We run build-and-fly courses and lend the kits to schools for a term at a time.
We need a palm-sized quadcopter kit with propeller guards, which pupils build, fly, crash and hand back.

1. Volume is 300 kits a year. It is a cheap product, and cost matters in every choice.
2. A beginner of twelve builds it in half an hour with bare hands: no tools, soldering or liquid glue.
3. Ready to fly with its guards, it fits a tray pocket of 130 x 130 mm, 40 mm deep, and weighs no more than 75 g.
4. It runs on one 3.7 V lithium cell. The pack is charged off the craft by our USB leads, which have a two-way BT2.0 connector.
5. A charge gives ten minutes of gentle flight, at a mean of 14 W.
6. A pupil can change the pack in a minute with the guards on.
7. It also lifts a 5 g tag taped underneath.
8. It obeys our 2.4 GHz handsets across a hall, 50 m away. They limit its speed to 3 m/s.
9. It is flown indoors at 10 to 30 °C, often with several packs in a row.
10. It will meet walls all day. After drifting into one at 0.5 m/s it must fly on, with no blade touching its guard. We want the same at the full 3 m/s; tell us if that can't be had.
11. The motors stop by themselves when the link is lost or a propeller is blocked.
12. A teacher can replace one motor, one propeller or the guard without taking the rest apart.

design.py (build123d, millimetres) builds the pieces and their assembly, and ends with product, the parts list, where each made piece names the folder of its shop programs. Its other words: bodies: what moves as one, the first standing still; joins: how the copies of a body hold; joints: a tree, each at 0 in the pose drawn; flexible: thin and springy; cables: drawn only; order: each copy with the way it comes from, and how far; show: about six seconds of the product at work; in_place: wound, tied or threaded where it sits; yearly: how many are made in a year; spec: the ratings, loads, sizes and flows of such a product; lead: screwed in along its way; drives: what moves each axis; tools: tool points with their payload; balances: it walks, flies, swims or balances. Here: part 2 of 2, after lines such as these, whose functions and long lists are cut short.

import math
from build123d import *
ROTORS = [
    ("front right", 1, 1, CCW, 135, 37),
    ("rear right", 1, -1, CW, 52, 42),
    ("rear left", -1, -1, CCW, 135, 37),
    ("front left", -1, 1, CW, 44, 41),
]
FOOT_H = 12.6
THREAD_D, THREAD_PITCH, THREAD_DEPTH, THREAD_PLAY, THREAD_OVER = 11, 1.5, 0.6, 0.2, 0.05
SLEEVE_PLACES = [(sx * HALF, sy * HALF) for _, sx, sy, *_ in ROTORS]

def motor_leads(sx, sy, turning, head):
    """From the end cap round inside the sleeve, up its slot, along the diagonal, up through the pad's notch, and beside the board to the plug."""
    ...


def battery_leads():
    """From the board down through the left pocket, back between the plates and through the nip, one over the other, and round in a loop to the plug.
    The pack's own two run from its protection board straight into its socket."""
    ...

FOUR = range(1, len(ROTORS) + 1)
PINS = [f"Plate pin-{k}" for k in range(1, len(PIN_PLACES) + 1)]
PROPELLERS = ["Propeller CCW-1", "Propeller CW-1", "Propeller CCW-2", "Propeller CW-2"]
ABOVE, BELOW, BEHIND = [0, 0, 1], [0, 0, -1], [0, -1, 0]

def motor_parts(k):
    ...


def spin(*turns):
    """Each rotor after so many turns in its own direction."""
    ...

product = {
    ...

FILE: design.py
    # VBAT: the cell, 3.7 V (4.2 V full), 3.9 A in flight, 5.6 A at full throttle and 8 A at most, by the 9 A plug and the red and black leads to J5. That plug is the isolator.
    # +3V0: regulator U4 from VBAT, 40 mA, for controller U1, inertial sensor U2 and radio U3 with its aerial. TP1 to TP5, on top of the board, program U1.
    # Motors 1 to 4 (front right, rear right, rear left, front left): 1.4 A each at full throttle, from VBAT, switched by Q1 to Q4 (5 A, 20 A in a pulse), two leads to J1 to J4 (3 A).
    # U1 reads each motor's current on its shunt, R17 to R20: it holds it to 2 A in a start, and cuts a blocked motor within 20 ms, in which the coil warms by 3 K.
    # There are no brakes, encoders or stop button: U1 cuts the gates on disarming or loss of link, and pull-downs hold them off in reset.
    # The craft carries no charger: the unplugged pack is charged through its socket by a USB charging lead, which like the remote is a unit of its own
    "cables": [*[cable for _, sx, sy, turning, _, head in ROTORS for cable in motor_leads(sx, sy, turning, head)], *battery_leads()],
    # To change the cell: unplug, pull its tail down past the rear stops, and draw it out of the band.
    # To change a motor: unclip the guard, unplug, slip the leads out of notch and guide, unscrew that foot and lift the holder out.
    "order": [
        *[{"group": f"pod {k}", "steps": [{"put": motor_parts(k)}, {"put": [f"Motor holder-{k}"], "from": ABOVE, "travel": 30}]} for k in FOUR],
        *[{"group": f"foot {k}", "steps": [{"put": [f"Foot-{k}"]}, {"put": [f"Lock ring-{k}"], "from": ABOVE, "travel": 5}]} for k in FOUR],
        {"group": "board", "steps": [{"put": ["Flight board-1"]}, {"put": [*[f"Motor socket-{k}" for k in FOUR], "Aerial-1"], "from": ABOVE, "travel": 15}]},
        {"group": "pack", "steps": [{"put": ["Battery cell-1", "Battery protection-1"]}, {"put": ["Battery socket-1"], "from": BEHIND, "travel": 10}]},
        {"put": ["Middle plate-1"]},
        {"put": PINS, "from": BELOW, "travel": 20},
        {"put": ["Top plate-1"], "from": ABOVE, "travel": 15},
        {"put": ["Foam pad-1"], "from": ABOVE, "travel": 20},
        {"put": ["@board"], "from": ABOVE, "travel": 20},  # the battery plug goes down through the pocket first, and its leads into the nip
        *[{"put": [f"@pod {k}"], "from": ABOVE, "travel": 25} for k in FOUR],
        {"put": [f"Motor plug-{k}" for k in FOUR], "from": ABOVE, "travel": 15},
        {"put": ["Bottom plate-1"], "from": BELOW, "travel": 20},  # it holds on the pins, and shuts the leads in
        *[{"put": [f"@foot {k}"], "from": BELOW, "travel": 9, "lead": THREAD_PITCH, "at": [x, y, FOOT_H]} for k, (x, y) in zip(FOUR, SLEEVE_PLACES)],
        {"put": ["Battery pad-1"], "from": BELOW, "travel": 20},
        {"put": ["@pack"], "from": BELOW, "travel": 20},
        {"put": ["Retaining band-1"], "in_place": "wound"},
        {"put": PROPELLERS, "from": ABOVE, "travel": 15},
        {"put": ["Guard-1"], "from": ABOVE, "travel": 30},
        {"put": ["Battery plug-1"], "from": BEHIND, "travel": 20},
    ],
    "show": [
        {"light": True, "seconds": 0.5},  # armed
        {"move": spin(1, 1, 1, 1), "seconds": 1.3},  # idling
        {"move": spin(5, 5, 5, 5), "seconds": 1.4, "steady": True},  # climbing: all four alike
        {"move": spin(8, 10, 10, 8), "seconds": 1.4, "steady": True},  # forward: the rear pair faster
        {"move": spin(13, 13, 15, 11), "seconds": 1.4, "steady": True},  # turning: one diagonal faster
    ],
    "spec": {"size": [116, 116, None], "grams": 62, "volts": 3.7, "watts": 14, "run_hours": 0.17},
}
